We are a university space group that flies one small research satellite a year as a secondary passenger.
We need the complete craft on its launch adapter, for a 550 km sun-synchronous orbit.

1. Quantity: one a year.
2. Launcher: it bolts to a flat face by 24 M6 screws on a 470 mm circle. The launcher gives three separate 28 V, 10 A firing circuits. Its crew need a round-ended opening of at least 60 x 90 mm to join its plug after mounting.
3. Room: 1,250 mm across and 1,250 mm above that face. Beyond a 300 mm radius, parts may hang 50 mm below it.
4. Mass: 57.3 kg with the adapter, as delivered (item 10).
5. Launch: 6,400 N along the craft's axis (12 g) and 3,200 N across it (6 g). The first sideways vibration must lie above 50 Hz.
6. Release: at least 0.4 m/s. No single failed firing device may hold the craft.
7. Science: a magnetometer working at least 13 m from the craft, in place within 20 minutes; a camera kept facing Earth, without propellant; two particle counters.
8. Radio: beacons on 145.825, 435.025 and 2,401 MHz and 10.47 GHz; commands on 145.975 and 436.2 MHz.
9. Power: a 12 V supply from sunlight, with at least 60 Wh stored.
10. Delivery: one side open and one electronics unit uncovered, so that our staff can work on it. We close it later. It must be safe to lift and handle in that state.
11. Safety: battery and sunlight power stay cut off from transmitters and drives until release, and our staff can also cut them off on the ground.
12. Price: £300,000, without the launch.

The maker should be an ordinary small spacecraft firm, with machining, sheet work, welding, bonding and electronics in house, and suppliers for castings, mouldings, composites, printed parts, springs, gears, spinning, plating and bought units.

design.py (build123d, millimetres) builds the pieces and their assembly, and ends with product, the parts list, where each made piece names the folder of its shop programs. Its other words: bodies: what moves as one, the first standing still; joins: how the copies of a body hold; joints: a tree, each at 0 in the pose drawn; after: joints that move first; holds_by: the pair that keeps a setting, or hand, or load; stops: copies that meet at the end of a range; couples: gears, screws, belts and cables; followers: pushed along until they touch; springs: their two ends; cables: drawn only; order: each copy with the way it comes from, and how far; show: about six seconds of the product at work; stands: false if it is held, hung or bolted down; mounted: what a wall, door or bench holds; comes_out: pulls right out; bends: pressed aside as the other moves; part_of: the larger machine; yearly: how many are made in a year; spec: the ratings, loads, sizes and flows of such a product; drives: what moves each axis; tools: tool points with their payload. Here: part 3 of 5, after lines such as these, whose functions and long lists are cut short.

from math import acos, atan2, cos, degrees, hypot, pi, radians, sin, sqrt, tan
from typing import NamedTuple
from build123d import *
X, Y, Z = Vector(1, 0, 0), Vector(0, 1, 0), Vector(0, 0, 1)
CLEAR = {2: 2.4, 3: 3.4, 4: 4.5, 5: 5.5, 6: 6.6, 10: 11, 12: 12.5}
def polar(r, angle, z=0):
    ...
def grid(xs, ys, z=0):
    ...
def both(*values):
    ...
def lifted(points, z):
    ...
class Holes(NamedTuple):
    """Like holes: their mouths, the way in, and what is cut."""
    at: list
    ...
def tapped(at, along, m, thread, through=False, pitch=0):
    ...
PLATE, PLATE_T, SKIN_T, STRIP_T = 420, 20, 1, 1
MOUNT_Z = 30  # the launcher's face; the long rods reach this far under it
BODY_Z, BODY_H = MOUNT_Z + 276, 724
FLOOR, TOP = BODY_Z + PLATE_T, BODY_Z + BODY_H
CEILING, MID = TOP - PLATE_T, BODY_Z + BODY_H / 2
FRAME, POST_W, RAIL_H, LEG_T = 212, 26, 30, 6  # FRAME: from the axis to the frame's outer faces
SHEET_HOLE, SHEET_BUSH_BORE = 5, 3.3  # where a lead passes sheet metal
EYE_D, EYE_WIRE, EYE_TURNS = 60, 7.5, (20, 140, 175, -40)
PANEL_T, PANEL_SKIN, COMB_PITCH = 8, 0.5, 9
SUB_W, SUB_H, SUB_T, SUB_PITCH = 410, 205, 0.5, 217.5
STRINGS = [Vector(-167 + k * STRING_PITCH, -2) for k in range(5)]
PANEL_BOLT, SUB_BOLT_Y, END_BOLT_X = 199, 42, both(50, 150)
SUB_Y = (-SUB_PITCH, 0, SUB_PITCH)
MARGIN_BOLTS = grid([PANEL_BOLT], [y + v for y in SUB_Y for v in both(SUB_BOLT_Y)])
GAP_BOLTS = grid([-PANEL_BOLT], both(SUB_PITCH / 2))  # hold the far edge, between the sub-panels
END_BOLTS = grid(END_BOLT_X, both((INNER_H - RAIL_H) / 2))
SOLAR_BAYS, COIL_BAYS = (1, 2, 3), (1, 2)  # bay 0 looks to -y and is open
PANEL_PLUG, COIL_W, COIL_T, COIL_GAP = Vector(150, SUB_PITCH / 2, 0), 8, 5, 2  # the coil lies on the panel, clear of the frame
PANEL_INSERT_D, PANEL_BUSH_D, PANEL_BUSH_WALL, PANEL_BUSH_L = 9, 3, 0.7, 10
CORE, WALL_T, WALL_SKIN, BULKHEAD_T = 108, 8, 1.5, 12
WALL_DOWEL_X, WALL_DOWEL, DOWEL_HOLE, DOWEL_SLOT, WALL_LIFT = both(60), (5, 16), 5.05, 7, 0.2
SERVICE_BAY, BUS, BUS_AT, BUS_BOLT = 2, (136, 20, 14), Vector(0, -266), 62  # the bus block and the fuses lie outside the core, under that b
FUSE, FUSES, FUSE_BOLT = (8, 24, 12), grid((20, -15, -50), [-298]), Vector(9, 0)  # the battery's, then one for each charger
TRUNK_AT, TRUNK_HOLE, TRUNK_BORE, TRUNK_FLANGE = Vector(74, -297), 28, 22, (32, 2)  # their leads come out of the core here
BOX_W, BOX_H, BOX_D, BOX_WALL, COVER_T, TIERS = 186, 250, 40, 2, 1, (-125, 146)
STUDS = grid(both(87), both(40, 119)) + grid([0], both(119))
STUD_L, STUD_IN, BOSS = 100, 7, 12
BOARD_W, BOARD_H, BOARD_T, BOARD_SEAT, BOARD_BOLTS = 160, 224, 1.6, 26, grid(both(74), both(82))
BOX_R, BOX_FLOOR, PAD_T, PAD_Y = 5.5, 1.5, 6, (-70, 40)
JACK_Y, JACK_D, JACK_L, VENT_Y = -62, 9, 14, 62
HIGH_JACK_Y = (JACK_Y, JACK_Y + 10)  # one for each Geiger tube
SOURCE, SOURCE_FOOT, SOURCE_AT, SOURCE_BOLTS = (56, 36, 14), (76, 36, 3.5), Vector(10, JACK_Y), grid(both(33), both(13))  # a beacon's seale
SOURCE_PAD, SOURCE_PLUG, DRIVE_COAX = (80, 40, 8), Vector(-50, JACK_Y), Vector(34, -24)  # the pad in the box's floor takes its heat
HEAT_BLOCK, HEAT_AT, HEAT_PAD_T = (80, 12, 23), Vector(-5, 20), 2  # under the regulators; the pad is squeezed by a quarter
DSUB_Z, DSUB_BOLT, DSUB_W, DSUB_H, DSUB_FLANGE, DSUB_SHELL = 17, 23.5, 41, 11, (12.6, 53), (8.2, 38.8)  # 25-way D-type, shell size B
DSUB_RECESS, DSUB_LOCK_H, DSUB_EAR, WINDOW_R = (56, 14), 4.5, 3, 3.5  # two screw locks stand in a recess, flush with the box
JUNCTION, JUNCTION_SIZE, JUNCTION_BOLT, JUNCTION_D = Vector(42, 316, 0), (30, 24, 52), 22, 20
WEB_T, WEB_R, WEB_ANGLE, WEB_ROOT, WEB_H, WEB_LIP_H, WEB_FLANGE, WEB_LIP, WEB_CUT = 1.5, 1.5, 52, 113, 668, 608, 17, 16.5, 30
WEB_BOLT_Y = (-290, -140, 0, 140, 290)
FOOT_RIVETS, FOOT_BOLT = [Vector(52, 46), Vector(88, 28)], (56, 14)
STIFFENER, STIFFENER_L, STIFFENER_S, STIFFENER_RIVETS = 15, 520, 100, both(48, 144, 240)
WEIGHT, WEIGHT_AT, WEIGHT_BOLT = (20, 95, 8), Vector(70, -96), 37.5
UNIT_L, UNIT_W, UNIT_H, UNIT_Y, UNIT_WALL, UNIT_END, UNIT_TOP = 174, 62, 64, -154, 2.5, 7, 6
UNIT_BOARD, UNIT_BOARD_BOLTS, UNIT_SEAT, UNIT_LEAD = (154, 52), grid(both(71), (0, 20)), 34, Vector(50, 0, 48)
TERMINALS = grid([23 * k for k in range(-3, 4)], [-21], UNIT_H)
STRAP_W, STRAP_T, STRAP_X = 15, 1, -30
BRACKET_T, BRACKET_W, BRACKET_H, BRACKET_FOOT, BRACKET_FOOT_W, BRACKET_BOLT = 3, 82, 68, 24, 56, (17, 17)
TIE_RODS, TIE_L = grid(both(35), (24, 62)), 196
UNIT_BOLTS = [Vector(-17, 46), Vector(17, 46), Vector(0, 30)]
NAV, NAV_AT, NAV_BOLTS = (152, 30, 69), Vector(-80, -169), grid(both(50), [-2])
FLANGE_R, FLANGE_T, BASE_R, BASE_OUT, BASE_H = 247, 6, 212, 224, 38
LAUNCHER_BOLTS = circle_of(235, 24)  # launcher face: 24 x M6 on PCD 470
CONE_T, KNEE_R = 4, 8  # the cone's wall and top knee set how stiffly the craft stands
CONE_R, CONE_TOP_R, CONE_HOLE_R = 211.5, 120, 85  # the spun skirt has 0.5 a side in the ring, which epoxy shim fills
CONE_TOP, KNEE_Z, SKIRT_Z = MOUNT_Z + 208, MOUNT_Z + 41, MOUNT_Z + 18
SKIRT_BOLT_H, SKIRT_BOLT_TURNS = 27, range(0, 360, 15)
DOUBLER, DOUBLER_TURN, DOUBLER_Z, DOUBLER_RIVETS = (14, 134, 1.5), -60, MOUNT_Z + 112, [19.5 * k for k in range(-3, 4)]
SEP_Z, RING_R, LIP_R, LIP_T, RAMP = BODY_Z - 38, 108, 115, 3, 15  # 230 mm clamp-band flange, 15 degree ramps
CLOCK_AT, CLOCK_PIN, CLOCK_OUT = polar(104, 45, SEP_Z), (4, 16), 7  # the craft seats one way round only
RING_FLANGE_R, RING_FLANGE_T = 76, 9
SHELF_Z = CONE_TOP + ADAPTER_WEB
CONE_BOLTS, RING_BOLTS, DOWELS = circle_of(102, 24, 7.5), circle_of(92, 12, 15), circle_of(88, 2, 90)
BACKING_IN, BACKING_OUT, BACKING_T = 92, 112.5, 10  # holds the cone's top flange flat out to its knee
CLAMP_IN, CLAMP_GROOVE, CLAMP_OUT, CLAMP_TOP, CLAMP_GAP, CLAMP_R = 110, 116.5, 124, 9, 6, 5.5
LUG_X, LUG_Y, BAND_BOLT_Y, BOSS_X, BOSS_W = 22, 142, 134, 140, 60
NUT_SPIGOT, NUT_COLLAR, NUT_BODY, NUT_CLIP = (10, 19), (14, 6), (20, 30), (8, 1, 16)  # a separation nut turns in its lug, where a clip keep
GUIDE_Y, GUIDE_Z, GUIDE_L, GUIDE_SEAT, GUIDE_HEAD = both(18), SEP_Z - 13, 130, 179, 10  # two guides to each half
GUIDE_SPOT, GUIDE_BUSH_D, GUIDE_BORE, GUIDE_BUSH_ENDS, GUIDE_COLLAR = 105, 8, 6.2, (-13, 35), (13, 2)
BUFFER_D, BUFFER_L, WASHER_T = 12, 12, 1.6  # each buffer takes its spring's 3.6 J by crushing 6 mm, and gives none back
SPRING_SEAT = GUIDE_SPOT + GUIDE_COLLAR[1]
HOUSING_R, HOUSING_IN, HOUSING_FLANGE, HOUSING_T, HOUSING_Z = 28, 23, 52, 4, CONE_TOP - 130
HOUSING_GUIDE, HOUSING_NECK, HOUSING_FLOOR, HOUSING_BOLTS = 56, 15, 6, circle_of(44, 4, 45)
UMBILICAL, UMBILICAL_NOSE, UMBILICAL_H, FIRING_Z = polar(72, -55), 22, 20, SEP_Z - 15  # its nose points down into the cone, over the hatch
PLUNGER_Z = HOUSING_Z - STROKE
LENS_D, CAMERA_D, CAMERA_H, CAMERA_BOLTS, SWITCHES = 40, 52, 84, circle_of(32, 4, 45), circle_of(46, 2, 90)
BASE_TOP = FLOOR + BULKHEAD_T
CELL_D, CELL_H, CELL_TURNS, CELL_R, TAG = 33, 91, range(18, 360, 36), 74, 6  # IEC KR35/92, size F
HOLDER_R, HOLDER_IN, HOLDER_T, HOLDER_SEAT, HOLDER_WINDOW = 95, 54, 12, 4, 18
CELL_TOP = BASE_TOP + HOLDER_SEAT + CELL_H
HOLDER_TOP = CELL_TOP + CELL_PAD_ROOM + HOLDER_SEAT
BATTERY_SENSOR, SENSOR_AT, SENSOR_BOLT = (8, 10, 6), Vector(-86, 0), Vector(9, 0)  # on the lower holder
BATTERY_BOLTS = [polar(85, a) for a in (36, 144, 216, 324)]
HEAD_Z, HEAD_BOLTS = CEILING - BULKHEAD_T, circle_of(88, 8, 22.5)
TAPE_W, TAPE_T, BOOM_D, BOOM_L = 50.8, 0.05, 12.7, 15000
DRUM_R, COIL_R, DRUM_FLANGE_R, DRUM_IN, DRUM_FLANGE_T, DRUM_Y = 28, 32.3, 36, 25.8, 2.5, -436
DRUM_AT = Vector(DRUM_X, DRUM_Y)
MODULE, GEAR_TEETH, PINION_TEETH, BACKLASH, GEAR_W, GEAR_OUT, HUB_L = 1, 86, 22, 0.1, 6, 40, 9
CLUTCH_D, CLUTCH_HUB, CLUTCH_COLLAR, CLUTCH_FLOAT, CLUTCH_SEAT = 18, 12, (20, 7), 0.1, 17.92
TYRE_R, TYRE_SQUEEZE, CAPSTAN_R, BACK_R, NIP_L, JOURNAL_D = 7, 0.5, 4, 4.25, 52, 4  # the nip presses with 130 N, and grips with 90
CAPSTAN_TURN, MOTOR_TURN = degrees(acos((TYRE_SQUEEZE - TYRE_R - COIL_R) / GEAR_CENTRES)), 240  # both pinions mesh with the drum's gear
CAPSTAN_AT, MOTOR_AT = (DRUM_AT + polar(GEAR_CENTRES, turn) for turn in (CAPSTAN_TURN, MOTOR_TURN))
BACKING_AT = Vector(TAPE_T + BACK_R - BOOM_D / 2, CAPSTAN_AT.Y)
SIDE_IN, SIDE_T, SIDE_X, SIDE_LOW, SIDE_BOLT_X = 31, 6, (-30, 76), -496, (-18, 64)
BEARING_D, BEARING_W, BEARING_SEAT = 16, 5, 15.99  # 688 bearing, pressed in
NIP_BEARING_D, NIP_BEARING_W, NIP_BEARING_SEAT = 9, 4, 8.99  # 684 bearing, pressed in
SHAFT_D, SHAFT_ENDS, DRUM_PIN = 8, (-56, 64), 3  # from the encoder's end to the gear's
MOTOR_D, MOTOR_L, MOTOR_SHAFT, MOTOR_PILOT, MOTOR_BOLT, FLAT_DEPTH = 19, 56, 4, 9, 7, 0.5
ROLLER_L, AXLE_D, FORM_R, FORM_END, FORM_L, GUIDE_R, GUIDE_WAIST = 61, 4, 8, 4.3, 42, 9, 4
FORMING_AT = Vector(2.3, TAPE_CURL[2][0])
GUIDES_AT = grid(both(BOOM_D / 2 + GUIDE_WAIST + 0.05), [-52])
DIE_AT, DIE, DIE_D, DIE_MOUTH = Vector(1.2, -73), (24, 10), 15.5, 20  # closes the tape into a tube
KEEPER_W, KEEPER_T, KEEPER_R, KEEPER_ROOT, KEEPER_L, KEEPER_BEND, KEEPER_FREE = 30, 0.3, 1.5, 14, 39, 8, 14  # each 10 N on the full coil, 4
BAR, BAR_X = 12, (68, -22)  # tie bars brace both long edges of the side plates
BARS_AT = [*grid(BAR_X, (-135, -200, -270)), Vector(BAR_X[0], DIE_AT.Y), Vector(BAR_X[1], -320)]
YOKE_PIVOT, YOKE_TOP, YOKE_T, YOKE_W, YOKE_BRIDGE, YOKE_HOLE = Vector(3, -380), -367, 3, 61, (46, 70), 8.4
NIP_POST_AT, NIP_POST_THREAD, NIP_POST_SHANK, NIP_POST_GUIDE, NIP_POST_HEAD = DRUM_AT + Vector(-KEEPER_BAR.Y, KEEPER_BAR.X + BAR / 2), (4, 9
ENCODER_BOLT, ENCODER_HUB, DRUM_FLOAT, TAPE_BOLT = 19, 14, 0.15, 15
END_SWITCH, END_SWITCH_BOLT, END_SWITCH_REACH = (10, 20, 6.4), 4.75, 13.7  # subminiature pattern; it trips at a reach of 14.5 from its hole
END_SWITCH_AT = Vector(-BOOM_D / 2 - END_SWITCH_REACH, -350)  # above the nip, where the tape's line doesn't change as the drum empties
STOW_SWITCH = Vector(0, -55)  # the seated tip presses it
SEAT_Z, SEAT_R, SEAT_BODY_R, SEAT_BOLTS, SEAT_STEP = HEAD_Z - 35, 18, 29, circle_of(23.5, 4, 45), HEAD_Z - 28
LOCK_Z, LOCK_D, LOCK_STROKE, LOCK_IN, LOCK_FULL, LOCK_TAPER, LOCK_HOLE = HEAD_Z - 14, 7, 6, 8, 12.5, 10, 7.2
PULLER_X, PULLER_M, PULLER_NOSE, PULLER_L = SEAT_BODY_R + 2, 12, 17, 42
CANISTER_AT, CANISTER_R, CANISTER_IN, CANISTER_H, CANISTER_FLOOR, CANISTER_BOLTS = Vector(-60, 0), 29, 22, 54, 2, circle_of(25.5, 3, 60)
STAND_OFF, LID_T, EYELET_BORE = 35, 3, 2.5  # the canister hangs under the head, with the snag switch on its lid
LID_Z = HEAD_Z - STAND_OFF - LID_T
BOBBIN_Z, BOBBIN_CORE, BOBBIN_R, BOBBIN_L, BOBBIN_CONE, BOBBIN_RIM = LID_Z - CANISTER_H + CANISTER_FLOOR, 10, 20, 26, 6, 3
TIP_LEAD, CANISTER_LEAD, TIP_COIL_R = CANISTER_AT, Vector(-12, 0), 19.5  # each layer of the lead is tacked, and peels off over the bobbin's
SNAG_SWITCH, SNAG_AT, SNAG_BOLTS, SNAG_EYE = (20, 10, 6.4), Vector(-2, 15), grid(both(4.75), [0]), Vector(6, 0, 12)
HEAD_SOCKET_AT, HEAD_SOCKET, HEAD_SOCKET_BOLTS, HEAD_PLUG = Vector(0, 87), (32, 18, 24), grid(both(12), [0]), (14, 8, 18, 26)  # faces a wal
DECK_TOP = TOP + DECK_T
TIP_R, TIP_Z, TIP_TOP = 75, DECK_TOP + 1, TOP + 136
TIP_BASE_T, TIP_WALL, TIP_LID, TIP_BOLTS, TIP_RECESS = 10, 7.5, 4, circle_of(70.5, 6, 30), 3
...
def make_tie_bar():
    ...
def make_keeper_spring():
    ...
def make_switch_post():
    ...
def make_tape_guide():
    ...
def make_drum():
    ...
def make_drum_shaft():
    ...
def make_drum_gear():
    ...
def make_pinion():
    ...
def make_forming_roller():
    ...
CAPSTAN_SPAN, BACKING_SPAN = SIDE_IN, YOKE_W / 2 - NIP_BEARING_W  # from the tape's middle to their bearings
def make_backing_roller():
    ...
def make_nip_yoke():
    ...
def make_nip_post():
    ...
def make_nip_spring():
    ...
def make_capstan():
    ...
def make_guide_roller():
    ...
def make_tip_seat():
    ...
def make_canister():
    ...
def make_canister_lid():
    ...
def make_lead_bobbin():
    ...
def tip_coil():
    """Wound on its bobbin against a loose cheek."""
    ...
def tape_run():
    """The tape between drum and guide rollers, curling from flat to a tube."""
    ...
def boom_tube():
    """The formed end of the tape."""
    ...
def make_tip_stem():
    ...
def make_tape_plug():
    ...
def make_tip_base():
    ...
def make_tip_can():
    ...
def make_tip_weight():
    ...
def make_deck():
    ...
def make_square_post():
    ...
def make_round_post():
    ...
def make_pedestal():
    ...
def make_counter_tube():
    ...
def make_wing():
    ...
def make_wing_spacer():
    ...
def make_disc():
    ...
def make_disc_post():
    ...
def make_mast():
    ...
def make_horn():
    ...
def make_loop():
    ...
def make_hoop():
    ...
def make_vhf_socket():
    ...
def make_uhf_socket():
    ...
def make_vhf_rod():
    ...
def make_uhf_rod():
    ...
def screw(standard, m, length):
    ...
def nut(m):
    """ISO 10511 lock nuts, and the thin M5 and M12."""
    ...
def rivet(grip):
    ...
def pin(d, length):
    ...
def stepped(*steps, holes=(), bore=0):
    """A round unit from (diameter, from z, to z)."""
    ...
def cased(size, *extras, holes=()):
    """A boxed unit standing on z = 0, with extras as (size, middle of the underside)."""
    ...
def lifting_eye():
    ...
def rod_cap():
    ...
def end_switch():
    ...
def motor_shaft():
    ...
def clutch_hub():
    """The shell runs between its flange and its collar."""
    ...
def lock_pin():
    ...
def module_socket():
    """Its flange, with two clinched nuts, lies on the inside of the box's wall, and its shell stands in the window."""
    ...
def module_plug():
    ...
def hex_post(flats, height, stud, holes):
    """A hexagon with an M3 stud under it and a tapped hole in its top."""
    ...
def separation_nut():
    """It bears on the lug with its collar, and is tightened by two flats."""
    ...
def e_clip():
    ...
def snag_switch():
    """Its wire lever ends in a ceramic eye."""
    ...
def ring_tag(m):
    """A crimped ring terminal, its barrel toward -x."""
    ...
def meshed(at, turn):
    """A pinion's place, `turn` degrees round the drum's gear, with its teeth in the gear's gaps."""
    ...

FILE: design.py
def from_above(points, z):
    return [Pos(p.X, p.Y, z) for p in points]


def from_below(points, z):
    return [place((p.X, p.Y, z), -Z) for p in points]


def at_each(places, part):
    return [p * part for p in places]


MOTOR_HOLES = [tapped(grid(both(MOTOR_BOLT), [0]), -Z, 2, 5)]
HUB_HOLES = [tapped([Vector(ENCODER_HUB / 2, 0, 15.5)], -X, 3, (ENCODER_HUB - SHAFT_D) / 2, True)]
NAV_HOLES = [tapped(lifted(NAV_BOLTS, NAV[2]), -Z, 4, 12)]
FLUXGATE_HOLES = [tapped(FLUXGATE_BOLTS, Z, 4, 8)]
HYBRID_HOLES = [tapped(grid([0], both(HYBRID_BOLT)), Z, 3, 7.5)]
INSULATOR_HOLES = [tapped([Z * -INSULATOR[1]], Z, 6, 12)]
HEAD_SOCKET_HOLES = [tapped(lifted(HEAD_SOCKET_BOLTS, HEAD_SOCKET[2]), -Z, 3, 9.5),
                     Holes([Vector(0, HEAD_SOCKET[1] / 2, HEAD_SOCKET[2] + LOCK_Z - HEAD_Z)], -Y, *HEAD_PLUG[:2], False)]
NUT_HOLES = [Holes([Z * -NUT_SPIGOT[1]], Z, 6.4, NUT_SPIGOT[1], False), tapped([Vector()], Z, 6, 12)]
STAND_OFF_HOLES, SCREW_LOCK_HOLES = [tapped([Z * STAND_OFF], -Z, 3, 9.5)], [tapped([Z * DSUB_LOCK_H], -Z, 3, 3.8)._replace(depth=4)]
DSUB_LOCKS = grid([0], both(DSUB_BOLT))
DSUB_NUT_HOLES = [tapped(DSUB_LOCKS, -Z, 3, 4, True)]
JACK_PLACES = [BOX_PLACES[k] * place((BOX_W / 2, JACK_Y, DSUB_Z), X, -Z) for k in COAXED]
HIGH_JACK_PLACES = [BOX_PLACES[COUNTER] * place((BOX_W / 2, y, DSUB_Z), X, -Z) for y in HIGH_JACK_Y]
SOURCE_PLACES = [BOX_PLACES[k] * Pos(SOURCE_AT + Z * SOURCE_PAD[2]) for k in SOURCES]
DSUB_PLACES = [p * place((BOX_W / 2, 0, DSUB_Z), X, -Z) for p in BOX_PLACES]
WEB_PLACES = [bay * WEB_PLACE for bay in BAYS]
UNIT_PLACE = Pos(0, UNIT_Y, FLOOR)
UNIT_BOARD_PLACE = UNIT_PLACE * place(Z * UNIT_SEAT, -Z, X)
BUSH_PLACES = [*from_above([COAX_HOLE, -COAX_HOLE], BODY_Z), *from_below([TIP_LEAD, *FITTINGS], DECK_TOP),
               UNIT_PLACE * place(UNIT_LEAD + Y * (UNIT_W / 2 - UNIT_WALL), Y), *from_below([TIP_LEAD], CEILING), *from_above([TIP_LEAD], TIP_Z), *FIRING_PLACES]
SHEET_BUSH_PLACES = [*from_above(WING_SLOTS[::3], WING_TOP), *from_above([FEED_HOLE], DISC_Z + DISC_T), *from_below([CANISTER_AT + CANISTER_LEAD], LID_Z - CANISTER_H)]
FEED_PLACES = from_above(FEEDS, WING_TOP) + from_above([-FEED_HOLE], DISC_Z + DISC_T)
LID_PLACE, BOBBIN_PLACE, NIP_POST_PLACE = Pos(CANISTER_AT + Z * (LID_Z + LID_T)), Pos(CANISTER_AT + Z * BOBBIN_Z), Pos(NIP_POST_AT.X, 0, HEAD_Z + NIP_POST_AT.Y)
NIP_SPRING_ENDS = [spot(NIP_POST_PLACE, Z * z) for z in (YOKE_TOP - NIP_POST_AT.Y, NIP_POST_SEAT)]
GUIDE_PLACES = [half * place((0, y, GUIDE_Z), X, Y) for half in HALVES for y in GUIDE_Y]
CATCHER_PLACES = [p * place(Z * GUIDE_SEAT, -Z) for p in GUIDE_PLACES]
HEAT_PLACES = [p * Pos(HEAT_AT + Z * BOX_FLOOR) for p, name in zip(BOX_PLACES, MODULES) if name == "Power"]
DRUM_PLACE, MOTOR_PLACE = deployer(0) * Pos(DRUM_AT), deployer(SIDE_IN) * Pos(MOTOR_AT)
PINION_PLACES = [meshed(MOTOR_AT, MOTOR_TURN), meshed(CAPSTAN_AT, CAPSTAN_TURN)]
KEEPER_PLACES = [deployer(0) * p * place((-BAR / 2, KEEPER_ROOT - BAR / 2, 0), -X, Y) for p in KEEPER_BARS]
HEAD_PLUG_PLACE = place(HEAD_SOCKET_AT + Vector(0, HEAD_SOCKET[1] / 2, LOCK_Z), Y)
ROD_PLACES = [rod_place(rod, turn) for rod in (VHF, UHF) for turn in rod["turns"]]
TAG_PLACES = [p * place((0, -ROD_D / 2, FEED_S), -Y, X) for p in ROD_PLACES]
BAND_BOLT_PLACES = [half * place((0, BAND_BOLT_Y, SEP_Z), X, Y) for half in HALVES]
NUT_PLACES = [p * place(Z * -LUG_X, -Z, X) for p in BAND_BOLT_PLACES]
COUNTER_PLACES = [half * place(PEDESTAL_AT + Z * (DECK_TOP + PEDESTAL_H + COUNTER_D / 2), X, Z) for half in HALVES]
DISC_PLACES = [half * Pos(DISC_X, 0, DISC_Z) for half in HALVES]  # the horn's side, then the wire antenna's
PROBE_PLACE, MAST_TAG_PLACE = DISC_PLACES[0] * place(PROBE_AT, -X), DISC_PLACES[1] * place(Z * -INSULATOR[1], -Z, X)
DOUBLER_GRIP = CONE_T + DOUBLER[2] + 0.15  # the flat strip bridges the cone's curve
PANEL_FRONT = FRAME + PANEL_T

if __name__ == "__main__":
    screws = {}

    def fix(standard, m, length, places):
        return at_each(places, screws.get((standard, m, length)) or screws.setdefault((standard, m, length), screw(standard, m, length)))

    m4_nut = nut(4)
    boxes = lambda kind: [p for p, name in zip(BOX_PLACES, BOXES) if name == kind]
    boards = lambda kind: [p * Pos(0, 0, BOARD_SEAT) for p, name in zip(BOX_PLACES, MODULES) if name == kind]
    jack = stepped((6, -PAD_T - 2, 0), (JACK_D, 0, JACK_L))
    source = cased(SOURCE, (SOURCE_FOOT, Vector()), holes=[Holes(SOURCE_BOLTS, Z, CLEAR[3], SOURCE_FOOT[2])])
    fuse = cased(FUSE, ((10, 10, 3), FUSE_BOLT), holes=[Holes([FUSE_BOLT], Z, CLEAR[3], 3)])
    inserts = lambda kind: from_above(FLOOR_INSERTS[kind], BODY_Z + SKIN_T) + from_above(TOP_INSERTS[kind], CEILING + SKIN_T)
    rods = lambda rod, z: [rod_place(rod, a) * Pos(0, 0, z) for a in rod["turns"]]
    bearings = [DRUM_PLACE * Pos(0, 0, z) for z in (SIDE_IN, -SIDE_IN - BEARING_W)]
    nip_bearings = [deployer(z) * Pos(p) for p, span in ((CAPSTAN_AT, CAPSTAN_SPAN), (BACKING_AT, BACKING_SPAN)) for z in (span, -span - NIP_BEARING_W)]
    lock_place = place((PULLER_X, 0, LOCK_Z), X, Y)
    encoder_place = deployer(-SIDE_IN - SIDE_T) * place(DRUM_AT, -Z, X)
    end_switch_place = deployer(-END_SWITCH[2] / 2) * Pos(END_SWITCH_AT)
    assembly = Compound(children=[
        Pos(0, 0, MOUNT_Z) * make_base_ring(),  # Base ring-1
        *fix("ISO7380", 6, 16, from_above(LAUNCHER_BOLTS, MOUNT_Z + FLANGE_T)),  # Launcher bolt
        make_cone_shell(),  # Cone shell-1
        on_cone(DOUBLER_TURN, DOUBLER_Z) * Pos(0, 0, -DOUBLER_GRIP) * make_doubler(),  # Doubler-1
        *at_each([on_cone(DOUBLER_TURN, DOUBLER_Z) * Pos(0, y) for y in DOUBLER_RIVETS], rivet(DOUBLER_GRIP)),  # Doubler rivet

        *fix("ISO7380", 5, 10, [place(polar(CONE_R - CONE_T - 0.05, a, MOUNT_Z + SKIRT_BOLT_H), -polar(1, a)) for a in SKIRT_BOLT_TURNS]),  # Skirt screw
        make_adapter_ring(),  # Adapter ring-1
        Pos(0, 0, CONE_TOP - CONE_T - BACKING_T) * make_backing_ring(),  # Backing ring-1
        *fix("ISO7380", 5, 20, from_below(CONE_BOLTS, CONE_TOP - CONE_T - BACKING_T)),  # Cone screw
        Pos(CLOCK_AT + Z * (CLOCK_OUT - CLOCK_PIN[1])) * pin(*CLOCK_PIN),  # Clocking pin-1
        Pos(UMBILICAL + Z * SHELF_Z) * stepped((12, -UMBILICAL_NOSE, 0), (18, 0, UMBILICAL_H)),  # Umbilical socket-1
        place(UMBILICAL + Z * CONE_TOP, -Z) * nut(12),  # Umbilical nut-1
        *at_each([p * Pos(0, 0, GUIDE_SPOT) for p in GUIDE_PLACES], make_guide_bush()),  # Guide bush
        *at_each([half * Pos(0, 0, SEP_Z) for half in HALVES], make_clamp_half()),  # Clamp half
        *at_each([p * Pos(0, 0, BOSS_X) for p in GUIDE_PLACES], make_spring_cup()),  # Spring cup
        *at_each(CATCHER_PLACES, stepped((5, -9.5, 0), (5.96, 0, GUIDE_L), (GUIDE_HEAD, GUIDE_L, GUIDE_L + 4.5))),  # Catcher screw
        *at_each([p * Pos(0, 0, GUIDE_L - WASHER_T) for p in CATCHER_PLACES], sleeve(12, 6.4, WASHER_T)),  # Catcher washer
        *at_each([p * Pos(0, 0, GUIDE_L - WASHER_T - BUFFER_L) for p in CATCHER_PLACES], sleeve(BUFFER_D, 6.1, BUFFER_L)),  # Catcher buffer
        *at_each([p * Pos(0, 0, SPRING_SEAT) for p in GUIDE_PLACES], make_clamp_spring()),  # Clamp spring
        *at_each(BAND_BOLT_PLACES, stepped((6, 0, CLAMP_GAP), (10, CLAMP_GAP, LUG_X), (12, LUG_X, LUG_X + 18))),  # Bolt cartridge
        *at_each(BAND_BOLT_PLACES, stepped((6, -LUG_X - 9, 0))),  # Bolt stud
        *at_each(NUT_PLACES, separation_nut()),  # Separation nut
        *at_each([p * Pos(0, 0, CLAMP_GAP - LUG_X - 0.1 - NUT_CLIP[1]) for p in NUT_PLACES], e_clip()),  # Nut clip
        make_spring_housing(),  # Spring housing-1
        *fix("ISO4762", 4, 10, from_above(HOUSING_BOLTS, SHELF_Z + HOUSING_T)),  # Housing screw
        Pos(0, 0, HOUSING_Z + HOUSING_GUIDE) * make_push_spring(),  # Push spring-1
        make_plunger(),  # Plunger-1
        Pos(0, 0, PLUNGER_Z - 4) * make_plunger_stop(),  # Plunger stop-1
        *fix("ISO4762", 6, 14, from_below([Vector()], PLUNGER_Z - 4)),  # Stop screw

        make_separation_ring(),  # Separation ring-1
        *fix("ISO4762", 6, 40, from_below(RING_BOLTS, BODY_Z - RING_FLANGE_T)),  # Ring bolt
        *at_each(from_above(DOWELS, BODY_Z - RING_FLANGE_T), pin(6, 40)),  # Ring dowel
        *at_each([Pos(0, 0, z) for z in (BODY_Z, FLOOR - SKIN_T)], make_floor_skin()),  # Floor skin
        Pos(0, 0, BODY_Z + SKIN_T) * plate_layer(FLOOR_INSERTS, FLOOR_HOLES, core=True),  # Floor honeycomb-1
        *at_each([Pos(0, 0, z) for z in (CEILING, TOP - SKIN_T)], make_top_skin()),  # Top skin
        Pos(0, 0, CEILING + SKIN_T) * plate_layer(TOP_INSERTS, TOP_HOLES, core=True),  # Top honeycomb-1
        *at_each([face(k, PLATE / 2 - STRIP_T) * Pos(STRIP_T / 2, y) for y in both((BODY_H - PLATE_T) / 2) for k in range(4)], make_edge_strip()),  # Edge strip
        *at_each(inserts("M4"), make_small_insert()),  # Small insert
        *at_each(inserts("M6"), make_large_insert()),  # Large insert
        *at_each(inserts("M10"), make_corner_insert()),  # Corner insert
        *at_each(inserts("tapped"), make_tapped_insert()),  # Tapped insert
        *at_each(inserts("plug"), make_plug_insert()),  # Plug insert
        *at_each(BUSH_PLACES, make_lead_bush()),  # Lead bush
        *at_each(SHEET_BUSH_PLACES, make_sheet_bush()),  # Sheet bush
        *at_each([bay * Pos(FRAME, -FRAME, MID) for bay in BAYS], make_corner_post()),  # Corner post
        *at_each([bay * p for p in (Pos(0, -FRAME, FLOOR), place((0, -FRAME, CEILING), -Z, -X)) for bay in BAYS], make_rail()),  # Rail
        *fix("ISO7380", 4, 25, from_below(RAIL_BOLTS, BODY_Z) + from_above(RAIL_BOLTS, TOP)),  # Rail screw
        *fix("ISO7380", 10, 35, from_below(CORNERS, BODY_Z)),  # Post screw
        *at_each([p * Rot(0, 0, a) for p, a in zip(from_above(CORNERS, TOP), EYE_TURNS)], lifting_eye()),  # Lifting eye

        Pos(0, 0, FLOOR) * make_core_base(),  # Core base-1
        Pos(0, 0, HEAD_Z) * make_core_head(),  # Core head-1
        *at_each([face(k, CORE) for k in range(4) if k != SERVICE_BAY], make_core_wall()),  # Core wall
        SERVICE * make_service_wall(),  # Service wall-1
        SERVICE * Pos(TRUNK_AT) * make_trunk_bush(),  # Trunk bush-1
        *fix("ISO7380", 4, 16, [face(k, CORE) * Pos(p) for bolts in (WALL_FOOT_BOLTS, WALL_HEAD_BOLTS) for k in range(4) for p in bolts]),  # Wall screw
        *at_each([face(k, CORE) * place((p.X, p.Y, 0), -Z) for k in range(4) for p in WALL_DOWELS], pin(*WALL_DOWEL)),  # Wall dowel
        *fix("ISO7380", 4, 16, [face(k, CORE + WEB_T) * Pos(p) for bolts in (LOWER_SEAM, UPPER_SEAM) for k in range(4) for p in bolts]),  # Seam screw
        *at_each(WEB_PLACES, make_web()),  # Web
        *at_each([bay * FOOT_PLACE for bay in BAYS], make_web_foot()),  # Web foot
        *at_each([p * place((STIFFENER_S + STIFFENER * 0.6, 0, -WEB_T / 2), -Z, -X) for p in WEB_PLACES], make_web_stiffener()),  # Web stiffener
        *at_each([p * Pos(r + Z * WEB_T * (1.5 if k < len(FOOT_RIVETS) else 0.5)) for p in WEB_PLACES for k, r in enumerate(WEB_RIVETS)], rivet(2 * WEB_T)),  # Web rivet
        *at_each([p * Pos(WEIGHT_AT - Z * (WEIGHT[2] + WEB_T / 2)) for p in WEB_PLACES], make_balance_weight()),  # Balance weight
        *fix("ISO7380", 4, 8, [p * Pos(b + Z * WEB_T / 2) for p in WEB_PLACES for b in WEB_WEIGHT_BOLTS]),  # Weight screw
        *fix("ISO7380", 4, 10, from_above(FOOT_BOLTS, FLOOR + WEB_T)),  # Foot screw
        *fix("ISO7380", 3, 6, [face(k, FRAME - LEG_T - WEB_T) * place((PANEL_BOLT, y, 0), -Z) for k in range(4) for y in WEB_BOLT_Y]),  # Lip screw

        *at_each([face(k, out) for k in SOLAR_BAYS for out in (FRAME, PANEL_FRONT - PANEL_SKIN)], make_solar_skin()),  # Solar skin
        *at_each([face(k, FRAME + PANEL_SKIN) for k in SOLAR_BAYS], solar_honeycomb()),  # Solar honeycomb
        *at_each([face(k, FRAME + PANEL_SKIN) * Pos(p) for k in SOLAR_BAYS for p in PANEL_BOLTS], make_panel_insert()),  # Panel insert
        *at_each([face(k, PANEL_FRONT + SUB_T - PANEL_BUSH_L) * Pos(p) for k in SOLAR_BAYS for p in PANEL_LEADS], make_panel_bush()),  # Panel bush
        *at_each([face(k, PANEL_FRONT) * Pos(0, y) for k in SOLAR_BAYS for y in SUB_Y], make_substrate()),  # Substrate
        *at_each([face(k, PANEL_FRONT + SUB_T) * Pos(p + Y * y) for k in SOLAR_BAYS for y in SUB_Y for p in STRINGS], cell_string()),  # Cell string
        *at_each([face(k, FRAME - 10) * Pos(PANEL_PLUG) for k in SOLAR_BAYS], cased((16, 30, 10))),  # Panel plug
        *fix("ISO7380", 4, 14, [face(k, PANEL_FRONT) * Pos(p) for k in SOLAR_BAYS for p in lifted(MARGIN_BOLTS, SUB_T) + GAP_BOLTS + END_BOLTS]),  # Panel screw
        *at_each([face(k, FRAME - COIL_T) for k in COIL_BAYS], torque_coil()),  # Torque coil

        *at_each(boxes("Module box"), make_module_box()),  # Module box
        *at_each(boxes("Beacon box"), make_beacon_box()),  # Beacon box
        *at_each(boxes("Counter box"), make_counter_box()),  # Counter box
        SOURCE_PLACES[0] * source,  # X band source-1
        SOURCE_PLACES[1] * source,  # UHF amplifier-1
        SOURCE_PLACES[2] * source,  # S band source-1
        *fix("ISO7380", 3, 8, [p * Pos(b + Z * SOURCE_FOOT[2]) for p in SOURCE_PLACES for b in SOURCE_BOLTS]),  # Source screw
        *at_each(boards("Logic"), make_logic_board()),  # Logic board
        *at_each(boards("Power"), make_power_board()),  # Power board
        *at_each(HEAT_PLACES, make_heat_block()),  # Heat block
        *at_each([p * Pos(0, 0, BOARD_SEAT - BOX_FLOOR - HEAT_PAD_T) for p in HEAT_PLACES], flat(*HEAT_BLOCK[:2], HEAT_PAD_T)),  # Thermal pad
        *at_each(boards("Driver"), make_driver_board()),  # Driver board
        *at_each(boards("Computer"), make_computer_board()),  # Computer board
        *at_each(boards("Receiver"), make_receiver_board()),  # Receiver board
        *at_each(boards("UHF receiver"), make_uhf_receiver_board()),  # UHF receiver board
        *at_each(boards("Picture"), make_picture_board()),  # Picture board
        *at_each(boards("Counter"), make_counter_board()),  # Counter board
        *at_each(boards("Radio"), make_radio_board()),  # Radio board
        *at_each(boards("UHF"), make_uhf_board()),  # UHF board
        *at_each(boards("S band"), make_s_band_board()),  # S band board
        *at_each(boards("X band"), make_x_band_board()),  # X band board
        *fix("ISO7380", 3, 8, [p * Pos(b + Z * (BOARD_SEAT + BOARD_T)) for p in BOX_PLACES for b in BOARD_BOLTS]),  # Board screw
        *at_each([p * Pos(0, 0, -PAD_T) for p in DSUB_PLACES], module_socket()),  # Module connector
        *at_each(DSUB_PLACES, module_plug()),  # Module plug
        *at_each([p * Pos(b - Z * DSUB_LOCK_H) for p in DSUB_PLACES for b in DSUB_LOCKS], hex_post(5, DSUB_LOCK_H, 6, SCREW_LOCK_HOLES)),  # Screw lock
        *fix("ISO4762", 3, 6, [p * Pos(b + Z * DSUB_EAR) for p in DSUB_PLACES for b in DSUB_LOCKS]),  # Plug screw
        *at_each(JACK_PLACES, jack),  # Coax jack
        *at_each(HIGH_JACK_PLACES, jack),  # High-voltage jack
        *at_each([face(k, CORE + 2 * BOX_D) * Pos(0, y) for k, y in STACKS if (k, y) != OPEN_STACK], make_module_cover()),  # Module cover
        *at_each([face(k, CORE - STUD_IN + STUD_L) * Pos(p + Y * y) for k, y in STACKS for p in STUDS], stepped((4, -STUD_L, 0))),  # Stack stud
        *at_each([face(k, CORE + 2 * BOX_D + COVER_T * ((k, y) != OPEN_STACK)) * Pos(p + Y * y) for k, y in STACKS for p in STUDS], m4_nut),  # Stack nut
        *at_each([face(k, CORE) * Pos(JUNCTION) for k in range(4)], cased(JUNCTION_SIZE, ((56, 14, 3), Vector()), ((JUNCTION_D - 1, 16), Z * -16), holes=[Holes(grid(both(JUNCTION_BOLT), [0]), Z, CLEAR[4], 3)])),  # Junction
        *fix("ISO7380", 4, 10, [face(k, CORE + 3) * Pos(p) for k in range(4) for p in JUNCTION_BOLTS]),  # Junction screw

        UNIT_PLACE * make_distribution_case(),  # Distribution case-1
        UNIT_PLACE * place((STRAP_X, -UNIT_W / 2, UNIT_H / 2), -Y, X) * make_case_strap(),  # Case strap-1
        UNIT_BOARD_PLACE * make_distribution_board(),  # Distribution board-1
        *fix("ISO7380", 3, 8, [UNIT_BOARD_PLACE * Pos(p + Z * BOARD_T) for p in UNDER_BOLTS]),  # Distribution screw
        *at_each([UNIT_PLACE * Pos(p) for p in TERMINALS], stepped((6, -7, 0), (12, 0, 4), (9, 4, 8), (4, 8, 13))),  # Terminal
        *at_each(BRACKET_PLACES, make_end_bracket()),  # End bracket
        *fix("ISO4762", 4, 10, [p * Pos(b + Z * BRACKET_T) for p in BRACKET_PLACES for b in UNIT_BOLTS]),  # Bracket screw
        *at_each([UNIT_PLACE * place((0, p.X, p.Y), X) for p in TIE_RODS], make_tie_rod()),  # Tie rod
        *at_each([p * Pos(b + Z * BRACKET_T) for p in BRACKET_PLACES for b in TIE_RODS], m4_nut),  # Tie nut
        *fix("ISO4762", 4, 12, from_above(BRACKET_BOLTS, FLOOR + BRACKET_T)),  # Bracket foot screw
        Pos(NAV_AT + Z * (CEILING - NAV[2])) * cased(NAV, holes=NAV_HOLES),  # Navigation magnetometer-1
        *fix("ISO7380", 4, 25, from_above(NAV_TOP_BOLTS, TOP)),  # Magnetometer screw

        Pos(0, 0, BASE_TOP) * stepped((LENS_D, BODY_Z - 8 - BASE_TOP, 0), (76, 0, 4), (CAMERA_D, 4, CAMERA_H), holes=[Holes(CAMERA_BOLTS, Z, CLEAR[4], 4)]),  # Camera-1
        *fix("ISO4762", 4, 12, from_above(CAMERA_BOLTS, BASE_TOP + 4)),  # Camera screw
        *at_each(from_above(SWITCHES, BASE_TOP), stepped((6, SHELF_Z + HOUSING_T - BASE_TOP, -45), (10, -45, -BULKHEAD_T), (12, -BULKHEAD_T, 0), (14, 0, 22))),  # Separation switch
        *at_each([Pos(0, 0, BASE_TOP), place(Z * HOLDER_TOP, -Z, X)], make_cell_holder()),  # Cell holder
        *at_each([Rot(0, 0, a) * Pos(CELL_R, 0, BASE_TOP + HOLDER_SEAT) for a in CELL_TURNS], stepped((CELL_D, 0, CELL_H), (2 * TAG + 4, CELL_H, CELL_H + 2))),  # Battery cell
        *at_each([Pos(polar(CELL_R, a, CELL_TOP)) for a in CELL_TURNS], make_cell_pad()),  # Cell pad
        *at_each(from_above(BATTERY_BOLTS, BASE_TOP + HOLDER_T), make_battery_pillar()),  # Battery pillar
        *fix("ISO4762", 5, 110, from_above(BATTERY_BOLTS, HOLDER_TOP)),  # Battery screw
        SERVICE * Pos(BUS_AT) * cased(BUS, holes=[Holes(grid(both(BUS_BOLT), [0]), Z, CLEAR[4], BUS[2])]),  # Bus block-1
        *fix("ISO4762", 4, 22, [SERVICE * Pos(p + Z * BUS[2]) for p in BUS_BOLTS]),  # Bus screw
        SERVICE * Pos(FUSES[0]) * fuse,  # Battery fuse-1
        *at_each([SERVICE * Pos(p) for p in FUSES[1:]], fuse),  # Charge fuse
        *fix("ISO7380", 3, 10, [SERVICE * Pos(p + Z * 3) for p in FUSE_BOLTS]),  # Fuse screw
        Pos(SENSOR_AT + Z * (BASE_TOP + HOLDER_T)) * cased(BATTERY_SENSOR, ((10, 8, 3), SENSOR_BOLT), holes=[Holes([SENSOR_BOLT], Z, CLEAR[3], 3)]),  # Battery sensor-1
        *fix("ISO7380", 3, 10, from_above([SENSOR_AT + SENSOR_BOLT], BASE_TOP + HOLDER_T + 3)),  # Sensor screw

        deployer(SIDE_IN) * make_gear_side_plate(),  # Gear side plate-1
        deployer(-SIDE_IN) * make_encoder_side_plate(),  # Encoder side plate-1
        *at_each([deployer(0) * p for p in [Pos(at) for at in BARS_AT] + KEEPER_BARS], make_tie_bar()),  # Tie bar
        *at_each(KEEPER_PLACES, make_keeper_spring()),  # Keeper spring
        *fix("ISO7380", 3, 6, [p * Pos(b + Z * KEEPER_T) for p in KEEPER_PLACES for b in KEEPER_BOLTS]),  # Keeper screw
        deployer(0) * Pos(DIE_AT) * make_tape_guide(),  # Tape guide-1
        *fix("ISO7380", 4, 12, [deployer(s * (SIDE_IN + SIDE_T)) * place(p, s * Z) for p in BAR_BOLTS for s in (1, -1)]),  # Bar screw
        *fix("ISO10642", 3, 20, from_above(HEAD_SUNK, CEILING)),  # Head screw
        *at_each(bearings, sleeve(BEARING_D, 10.8, BEARING_W)),  # Bearing outer ring
        *at_each(bearings, sleeve(10.6, SHAFT_D, BEARING_W)),  # Bearing inner ring
        DRUM_PLACE * make_drum(),  # Drum-1
        DRUM_PLACE * make_drum_shaft(),  # Drum shaft-1
        DRUM_PLACE * place(Y * -25, Y) * pin(DRUM_PIN, 50),  # Drum pin-1
        DRUM_PLACE * Pos(0, 0, GEAR_OUT) * make_drum_gear(),  # Drum gear-1
        DRUM_PLACE * stepped((CLUTCH_D, GEAR_OUT, GEAR_END), bore=CLUTCH_HUB + 0.05),  # Clutch shell-1
        DRUM_PLACE * clutch_hub(),  # Clutch hub-1
        DRUM_PLACE * place((0, -CLUTCH_COLLAR[0] / 2, CLUTCH_PIN_Z), Y) * pin(DRUM_PIN, CLUTCH_COLLAR[0]),  # Gear pin-1
        DRUM_PLACE * Pos(0, 0, -TAPE_W / 2) * sleeve(2 * (COIL_R - TAPE_T), 2 * DRUM_R, TAPE_W),  # Tape coil-1
        *fix("ISO10642", 3, 6, [DRUM_PLACE * place(p - X * TAPE_DIMPLE, X) for p in TAPE_BOLTS]),  # Tape screw
        Pos(0, 0, HEAD_Z) * tape_run(),  # Tape run-1
        MOTOR_PLACE * stepped((MOTOR_D, -MOTOR_L, 0), (MOTOR_PILOT - 0.02, 0, 2), holes=MOTOR_HOLES + [Holes([Z * 2], -Z, MOTOR_SHAFT + 0.04, 10.2, False)]),  # Boom motor-1
        PINION_PLACES[0] * Pos(0, 0, SIDE_IN - 8) * motor_shaft(),  # Motor shaft-1
        *fix("ISO4762", 2, 10, [deployer(SIDE_IN + SIDE_T) * Pos(p) for p in MOTOR_BOLTS]),  # Motor screw
        *at_each([p * Pos(0, 0, GEAR_OUT) for p in PINION_PLACES], make_pinion()),  # Pinion
        *at_each([p * place((MOTOR_SHAFT / 2 - FLAT_DEPTH + 6, 0, GEAR_OUT + SET_SCREW_Z), X) for p in PINION_PLACES], stepped((2.5, -6, 0))),  # Pinion screw
        PINION_PLACES[1] * make_capstan(),  # Capstan-1
        PINION_PLACES[1] * Pos(0, 0, -TAPE_W / 2) * sleeve(2 * TYRE_R, 2 * CAPSTAN_R, TAPE_W),  # Capstan tyre-1
        *at_each(nip_bearings, sleeve(NIP_BEARING_D, 5.8, NIP_BEARING_W)),  # Nip bearing outer ring
        *at_each(nip_bearings, sleeve(5.6, JOURNAL_D, NIP_BEARING_W)),  # Nip bearing inner ring
        encoder_place * cased((46, 8, 2), ((28, 12), Vector()), holes=[Holes(grid(both(ENCODER_BOLT), [0]), Z, CLEAR[3], 2), Holes([Vector()], Z, ENCODER_HUB + 0.2, 12)]),  # Encoder-1

        encoder_place * stepped((ENCODER_HUB, 1, 19), holes=HUB_HOLES, bore=SHAFT_D + 0.02),  # Encoder hub-1
        encoder_place * place(HUB_HOLES[0].at[0], X) * stepped((3, -3, 0)),  # Hub screw-1
        *fix("ISO7380", 3, 8, [encoder_place * Pos(x, 0, 2) for x in both(ENCODER_BOLT)]),  # Encoder screw
        deployer(-SIDE_IN) * Pos(END_SWITCH_AT) * make_switch_post(),  # Switch post-1
        *fix("ISO7380", 3, 10, [deployer(-SIDE_IN - SIDE_T) * place(p, -Z) for p in SWITCH_POST_BOLTS]),  # Setting screw
        end_switch_place * end_switch(),  # End switch-1
        *fix("ISO4762", 2, 10, [end_switch_place * Pos(0, y, END_SWITCH[2]) for y in both(END_SWITCH_BOLT)]),  # Switch screw
        *at_each([deployer(-35) * Pos(p) for p in AXLES], pin(AXLE_D, 70)),  # Roller axle
        deployer(0) * Pos(FORMING_AT) * make_forming_roller(),  # Forming roller-1
        deployer(0) * Pos(BACKING_AT) * make_backing_roller(),  # Backing roller-1
        place(Z * (HEAD_Z + YOKE_TOP), -Z, X) * make_nip_yoke(),  # Nip yoke-1
        Pos(NIP_SPRING_ENDS[0]) * make_nip_spring(),  # Nip spring-1
        NIP_POST_PLACE * make_nip_post(),  # Nip post-1
        *at_each([deployer(0) * Pos(p) for p in GUIDES_AT], make_guide_roller()),  # Guide roller
        make_tip_seat(),  # Tip seat-1
        *fix("ISO4762", 4, 45, from_below(SEAT_BOLTS, SEAT_Z)),  # Seat screw
        lock_place * stepped((PULLER_M, -PULLER_NOSE, 0), (16, 0, PULLER_L), holes=[Holes([Z * -PULLER_NOSE], Z, LOCK_D + 0.06, PULLER_NOSE + 12 + LOCK_STROKE, False)]),  # Pin puller-1
        lock_place * lock_pin(),  # Lock pin-1
        Pos(STOW_SWITCH + Z * HEAD_Z) * stepped((14, -22, 0), (12, 0, BULKHEAD_T), (10, BULKHEAD_T, TOP - HEAD_Z), (6, TOP - HEAD_Z, TIP_Z - HEAD_Z)),  # Stow switch-1
        Pos(HEAD_SOCKET_AT + Z * (HEAD_Z - HEAD_SOCKET[2])) * cased(HEAD_SOCKET, holes=HEAD_SOCKET_HOLES),  # Deployer socket-1
        HEAD_PLUG_PLACE * stepped((HEAD_PLUG[0], -HEAD_PLUG[1], 0), (HEAD_PLUG[2], 0, HEAD_PLUG[3])),  # Deployer plug-1
        Pos(CANISTER_AT + Z * LID_Z) * make_canister(),  # Canister-1
        BOBBIN_PLACE * make_lead_bobbin(),  # Lead bobbin-1
        BOBBIN_PLACE * tip_coil(),  # Tip cable coil-1
        *fix("ISO7380", 4, 10, from_below([CANISTER_AT], LID_Z - CANISTER_H)),  # Bobbin screw
        LID_PLACE * Pos(0, 0, -LID_T) * make_canister_lid(),  # Canister lid-1
        LID_PLACE * stepped((SHEET_HOLE - 0.2, -LID_T, 0.5), (7, -LID_T - 1.5, -LID_T), bore=EYELET_BORE),  # Eyelet-1
        *at_each([LID_PLACE * Pos(p) for p in CANISTER_BOLTS], hex_post(5.5, STAND_OFF, 8, STAND_OFF_HOLES)),  # Stand-off
        LID_PLACE * Pos(SNAG_AT) * snag_switch(),  # Snag switch-1
        *fix("ISO4762", 2, 10, [LID_PLACE * Pos(SNAG_AT + p + Z * SNAG_SWITCH[2]) for p in SNAG_BOLTS]),  # Snag screw

        boom_tube(),  # Boom tube-1
        make_tape_plug(),  # Tape plug-1
        make_tip_stem(),  # Tip stem-1
        place((0, -11, TIP_PIN_Z), Y) * pin(3, 22),  # Tip pin-1
        Pos(0, 0, TIP_Z) * make_tip_base(),  # Tip base-1
        *fix("ISO10642", 6, 20, from_above([Vector()], TIP_Z + TIP_BASE_T)),  # Stem screw
        Pos(0, 0, TIP_Z + TIP_BASE_T) * cased(FLUXGATE, holes=FLUXGATE_HOLES),  # Science magnetometer-1
        *fix("ISO10642", 4, 16, from_below(FLUXGATE_BOLTS, TIP_Z)),  # Fluxgate screw
        Pos(0, 0, TIP_Z + TIP_BASE_T) * make_tip_weight(),  # Tip weight-1
        *fix("ISO4762", 4, 16, from_above(BALLAST_BOLTS, TIP_Z + TIP_BASE_T + BALLAST_H)),  # Tip weight screw
        Pos(0, 0, TIP_Z + TIP_BASE_T) * make_tip_can(),  # Tip can-1
        *fix("ISO10642", 3, 16, from_below(TIP_BOLTS, TIP_Z)),  # Can screw

        Pos(0, 0, TOP) * make_deck(),  # Deck-1
        *fix("ISO7380", 6, 35, from_above(HEAD_BOLTS, DECK_TOP)),  # Deck bolt
        Pos(SQUARE_POST_AT + Z * DECK_TOP) * make_square_post(),  # Square post-1
        Pos(ROUND_POST_AT + Z * DECK_TOP) * make_round_post(),  # Round post-1
        *at_each(from_above(FITTINGS[:2], DECK_TOP + SQUARE_POST_H - SUN_H), stepped((SUN_D - 0.1, 0, SUN_H - 1))),  # Sun sensor
        *at_each(from_above(PEDESTALS, DECK_TOP), make_pedestal()),  # Pedestal
        *at_each(COUNTER_PLACES, make_counter_tube()),  # Counter tube
        *at_each([p * Pos(0, 0, COUNTER_ENDS[0] + 2) for p in COUNTER_PLACES], stepped((GEIGER_D - 0.1, 0, GEIGER_L))),  # Geiger tube
        *fix("ISO10642", 3, 10, from_below(DECK_BOLTS, TOP)),  # Fitting screw
        *at_each(from_above(ARMING_PLUGS, DECK_TOP), stepped((10, -PLATE_T - 6, -ARMING_THREAD), (12, -ARMING_THREAD, 0), (18, 0, 22))),  # Arming plug

        Pos(0, 0, WING_Z) * make_wing(),  # Wing-1
        *at_each(from_above(SPACERS, WING_TOP), make_wing_spacer()),  # Wing spacer
        *fix("ISO7380", 4, 25, from_below(SPACERS, WING_Z)),  # Wing screw
        *at_each([half * Pos(HYBRID_X, 0, WING_TOP) for half in HALVES], cased(HYBRID, holes=HYBRID_HOLES)),  # Hybrid
        *fix("ISO7380", 3, 8, from_below(HYBRID_BOLTS, WING_Z)),  # Hybrid screw
        *at_each([p * Pos(0, 0, DISC_T) for p in DISC_PLACES], make_disc_post()),  # Disc post
        *fix("ISO7380", 4, 8, from_above(DISC_BOLTS, WING_TOP)),  # Disc screw
        *at_each(DISC_PLACES, make_disc()),  # Disc
        DISC_PLACES[0] * make_horn(),  # Horn-1
        PROBE_PLACE * stepped((1.3, HORN_THROAT - HORN_NECK - PROBE_L, 0), (6, HORN_THROAT - HORN_NECK, 0), (JACK_D, 0, JACK_L)),  # Horn probe-1
        DISC_PLACES[1] * stepped((INSULATOR[0], -INSULATOR[1], 0), (6, 0, STUD_M6), holes=INSULATOR_HOLES),  # Mast insulator-1
        MAST_TAG_PLACE * ring_tag(6),  # Mast tag-1
        DISC_PLACES[1] * Rot(0, 0, 45) * make_mast(),  # Mast-1
        *at_each([DISC_PLACES[1] * Rot(0, 0, 45) * bay for bay in BAYS], make_loop()),  # Loop
        DISC_PLACES[1] * Pos(0, 0, -HOOP_Z) * make_hoop(),  # Hoop-1
        *at_each(rods(VHF, 0), make_vhf_socket()),  # VHF socket
        *at_each(rods(UHF, 0), make_uhf_socket()),  # UHF socket
        *fix("ISO7380", 3, 8, from_above(SOCKET_BOLTS, WING_TOP)),  # Socket screw
        *at_each(rods(VHF, SOCKET_SEAT), make_vhf_rod()),  # VHF rod
        *at_each(rods(UHF, SOCKET_SEAT), make_uhf_rod()),  # UHF rod
        *at_each([p for rod in (VHF, UHF) for p in rods(rod, SOCKET_SEAT + rod["length"])], rod_cap()),  # Rod cap
        *at_each(FEED_PLACES, stepped((1.3, -FEED_PIN, -6), (FEED_JACK, -6, 0), (8, 0, 2), (6, 2, FEED_JACK_H))),  # Feed jack
        *at_each([p * place(Z * -WING_T, -Z) for p in FEED_PLACES], nut(FEED_JACK)),  # Jack nut
        *at_each(TAG_PLACES, ring_tag(3)),  # Feed tag
        *fix("ISO7380", 3, 20, [p * Pos(0, 0, TAG_T) for p in TAG_PLACES]),  # Feed screw
        *at_each([p * place(Z * -ROD_D, -Z, X) for p in TAG_PLACES], nut(3)),  # Feed nut
    ])


# ---- Lists for the product --------------------------------------------------------------------------------------
def n(piece, first=1, last=None):
    """Names of copies: n("Rail", 8) are all eight, n("Rail", 5, 8) the last four."""
    return [f"{piece}-{k}" for k in (range(first, last + 1) if last else range(1, first + 1))]


def share(piece, count, k):
    """The k-th lot of that many copies."""
    return n(piece, count * k + 1, count * (k + 1))


def copy_of(kinds, k):
    """The name of the k-th of a row of mixed pieces."""
    return f"{kinds[k]}-{kinds[:k + 1].count(kinds[k])}"


def put(copies, direction=Z, travel=150, **more):
    return {"put": copies, "from": [round(v, 4) for v in direction], "travel": travel, **more}


def put_along(copies, *moves):
    return {"put": copies, "path": [[round(v, 2) for v in move] for move in moves]}


def group(name, direction, *steps, **more):
    return [{"group": name, "steps": list(steps)}, put(["@" + name], direction, **more)]


def within(steps):
    return [c for step in steps for c in (within(step["steps"]) if "group" in step else step["put"]) if c[0] != "@"]


def threads(holes):
    return [{"male": False, "d": h.tap, "pitch": h.pitch, "from": list(p), "to": list(p + h.along * h.thread)} for h in holes if h.tap for p in h.at]


def male(d, pitch, start, end, at=Vector()):
    return {"male": True, "d": d, "pitch": pitch, "from": list(at + Z * start), "to": list(at + Z * end)}


def made(material, finish, folder=None, **more):
    return {"material": material, "finish": finish, "folder": folder, **more}


def unit(name, finish, grams, material="aluminium 6061-T6", **more):
    return {"bought": name, "finish": finish, "material": material, "grams": grams, **more}


def cable(d, finish, points, frame=Pos(), bodies=("craft", "craft")):
    """A lead along straight runs, its corners rounded; it starts on the first body and lies on the second."""
    points, through = [spot(frame, p) for p in points], []
    ways = [(b - a).normalized() for a, b in zip(points, points[1:])]
    runs = [(b - a).length / (1 if k in (0, len(ways) - 1) else 2) for k, (a, b) in enumerate(zip(points, points[1:]))]
    through.append((points[0], ways[0]))
    for k, corner in enumerate(points[1:-1]):
        back = min(3.5 * d * tan(radians(ways[k].get_angle(ways[k + 1])) / 2) + d, runs[k], runs[k + 1])
        through += [(corner - ways[k] * back, ways[k]), (corner + ways[k + 1] * back, ways[k + 1])]
    through.append((points[-1], ways[-1]))
    through = [t for k, t in enumerate(through) if k == 0 or (t[0] - through[k - 1][0]).length > 0.3]
    return {"d": d, "finish": finish, "through": [[bodies[k > 0], [round(v, 2) for v in p], [round(v, 3) for v in w]] for k, (p, w) in enumerate(through)]}


ALLOY, SHEET, STAINLESS, BRASS, ACETAL = "aluminium 6061-T6", "aluminium 5052-H32", "stainless steel 304", "brass C360", "acetal (POM)"
BRIGHT, WIRE, COAX = "aluminium", "white plastic", "#b9855a plastic"
OUT = [way(bay, -Y) for bay in BAYS]
# Screws, studs and screwed-in units are set with thread-locking compound, which isn't drawn
STANDARD = {
    "ISO7380 M4x8": ["Weight screw", "Disc screw"], "ISO7380 M5x10": ["Skirt screw"], "ISO7380 M5x20": ["Cone screw"], "DIN6799 8": ["Nut clip"],
    "ISO4035 M5x0.5": ["Jack nut"], "ISO4762 M3x6": ["Plug screw"],
    "ISO4035 M12x1": ["Umbilical nut"], "ISO7089 M6": ["Catcher washer"], "ISO7380 M3x10": ["Fuse screw", "Sensor screw", "Setting screw"], "ISO10642 M3x6": ["Tape screw"],
    "ISO4762 M4x12": ["Bracket foot screw", "Camera screw"], "ISO4762 M6x14": ["Stop screw"], "ISO4762 M6x40": ["Ring bolt"],
    "ISO2338 6x40": ["Ring dowel"], "ISO2338 5x16": ["Wall dowel"], "ISO2338 4x16": ["Clocking pin"], "ISO4762 M4x45": ["Seat screw"], "ISO7380 M10x35": ["Post screw"],
    "ISO7380 M4x16": ["Wall screw", "Seam screw"], "RIVET 3x3": ["Web rivet"], f"RIVET 3x{DOUBLER_GRIP:g}": ["Doubler rivet"],
    "ISO7380 M4x10": ["Foot screw", "Junction screw", "Bobbin screw"], "ISO7380 M3x6": ["Lip screw", "Keeper screw"], "ISO7380 M4x14": ["Panel screw"],
    "ISO7380 M3x8": ["Board screw", "Distribution screw", "Encoder screw", "Hybrid screw", "Socket screw", "Source screw"], f"ROD M4x{STUD_L}": ["Stack stud"],
    "ISO10511 M4": ["Stack nut", "Tie nut"], "ISO4762 M4x10": ["Bracket screw", "Housing screw"], "ISO4762 M5x110": ["Battery screw"], "ISO4762 M4x22": ["Bus screw"],
    "ISO7380 M4x12": ["Bar screw"], "ISO10642 M3x20": ["Head screw"], "BEARING 688": ["Bearing outer ring", "Bearing inner ring"],
    "BEARING 684": ["Nip bearing outer ring", "Nip bearing inner ring"], "ISO7380 M3x20": ["Feed screw"], "ISO10511 M3": ["Feed nut"],
    "ISO2338 3x50": ["Drum pin"], "ISO2338 3x20": ["Gear pin"], "ISO2338 3x22": ["Tip pin"], "ISO2338 4x70": ["Roller axle"],
    "ISO4762 M2x10": ["Motor screw", "Switch screw", "Snag screw"], "ISO4026 M2.5x6": ["Pinion screw"], "ISO4026 M3x3": ["Hub screw"], "ISO10642 M6x20": ["Stem screw"],
    "ISO10642 M4x16": ["Fluxgate screw"], "ISO4762 M4x16": ["Tip weight screw"], "ISO10642 M3x16": ["Can screw"], "ISO7380 M6x35": ["Deck bolt"],
    "ISO10642 M3x10": ["Fitting screw"], "ISO7380 M4x25": ["Wing screw", "Rail screw", "Magnetometer screw"]}
TAPE = "boom tape, beryllium copper 50.8 x 0.05, 15.4 m, preformed to a 12.7 tube"
GEARMOTOR = "DC gear motor 19 mm, 12 V 1.5 W, 150:1 planetary, 0.25 N m at 20 rpm"
PIN_PULLER = "pyrotechnic pin-puller actuator, tapered 7 mm pin with dry film, 6 mm stroke, 200 N, 12 V 5 A"
SEPARATION_BOLT = "pyrotechnic separation bolt M6 with two initiators, 28 V 5 A"
CLUTCH = "one-way slip clutch 18 x 15, knurled, 8 mm bore, 0.15 N m"
DSUB = "D-sub 25 socket with clinched M3 nuts, and hoodless potted plug with side exit"
HEAD_CONNECTOR = "circular socket block and push-pull plug, keyed, 19 pins, 2 A"
HONEYCOMB = "aluminium honeycomb core, vented, 3.2 mm cell, 72 kg/m3"
PIECES = {
    **{name: made(ALLOY, BRIGHT) for name in (
        "Base ring", "Backing ring", "Spring cup", "Spring housing", "Plunger stop", "Small insert", "Large insert", "Corner insert",
        "Tapped insert", "Corner post", "Rail", "Core base", "Core head", "Core wall", "Web stiffener", "Gear side plate", "Encoder side plate", "Tie bar",
        "Drum", "Canister", "Tape plug", "Tip base", "Square post", "Round post", "Pedestal", "Counter tube", "Wing spacer", "Disc post", "VHF rod", "UHF rod",
        "Battery pillar", "Switch post", "Plug insert", "Panel insert", "Heat block", "Service wall", "Module box", "Beacon box", "Counter box", "Lead bobbin")},
    **{name: made(SHEET, BRIGHT) for name in ("Cone shell", "Doubler", "Floor skin", "Top skin", "Web", "Web foot", "End bracket", "Deck", "Wing", "Disc", "Nip yoke", "Canister lid")},
    **{name: made(ACETAL, "white plastic") for name in ("Forming roller", "Guide roller", "Drum gear")},
    **{f"{kind} board": made("FR4", "#d8d4c0 plastic") for kind in dict.fromkeys([*MODULES, "Distribution"])},
    **{name: made(ALLOY, "grey anodised aluminium") for name in ("Adapter ring", "Separation ring", "Tip seat", "Cell holder")},
    **{name: made(STAINLESS, "stainless steel") for name in ("Capstan", "Backing roller", "Nip post")},
    "Keeper spring": made("stainless spring steel 301", "#8a8d90 paint", flexible=True),  # the coat is a dry PTFE film, on which the coil slides
    "Guide bush": made("phosphor bronze", "bronze"),
    "Case strap": made(SHEET, "grey anodised aluminium"),
    "Drum shaft": made(STAINLESS, "stainless steel"), "Tip stem": made("stainless steel 316", "stainless steel"),  # 316 stays unmagnetic beside the fluxgate
    **{name: made("spring steel", "steel") for name in ("Clamp spring", "Push spring", "Nip spring")},
    **{name: made(BRASS, "brass") for name in ("Balance weight", "Tip weight")},
    **{name: made("PA6", "#eee8d5 plastic") for name in ("Pinion", "VHF socket", "UHF socket", "Lead bush", "Sheet bush", "Panel bush", "Trunk bush")},
    **{name: made(BRASS, "silver") for name in ("Mast", "Horn")}, **{name: made("brass C260", "silver") for name in ("Loop", "Hoop")},
    "Plunger": made("aluminium 7075-T6", "grey anodised aluminium"), "Tip can": made(ALLOY, BRIGHT),
    **{name: made(ALLOY, "#8a8d90 paint") for name in ("Clamp half", "Tape guide")},  # the coat is a dry PTFE film
    "Cell pad": made("foam", "#b0452c rubber"),  # silicone sponge
    "Edge strip": made(SHEET, "#55565f paint"), "Solar skin": made(SHEET, BRIGHT), "Substrate": made("PET", "white plastic"),
    "Module cover": made(SHEET, "#45485a paint"),
    "Distribution case": made(ALLOY, "white paint"), "Tie rod": made(STAINLESS, "#3a48c0 paint"),
    **{name: {"bought": size, "finish": "stainless steel"} for size, names in STANDARD.items() for name in names},
    "Launcher bolt": {"bought": "ISO7380 M6x16", "finish": "stainless steel", "hosted": True},
    "Umbilical socket": unit("circular socket M12, 12 pins", "stainless steel", 25, threads=[male(12, 1, 0, -UMBILICAL_NOSE)]),
    "Catcher screw": unit("shoulder screw 6 x 130, M5", "stainless steel", 33, STAINLESS, threads=[male(5, 0.8, 0, -9.5)]),
    "Catcher buffer": unit("crush sleeve of aluminium honeycomb 12 x 12, 680 N", BRIGHT, 0.3),
    "Bolt cartridge": unit(SEPARATION_BOLT, "stainless steel", 26, STAINLESS, threads=[male(10, 1, CLAMP_GAP, LUG_X)]),
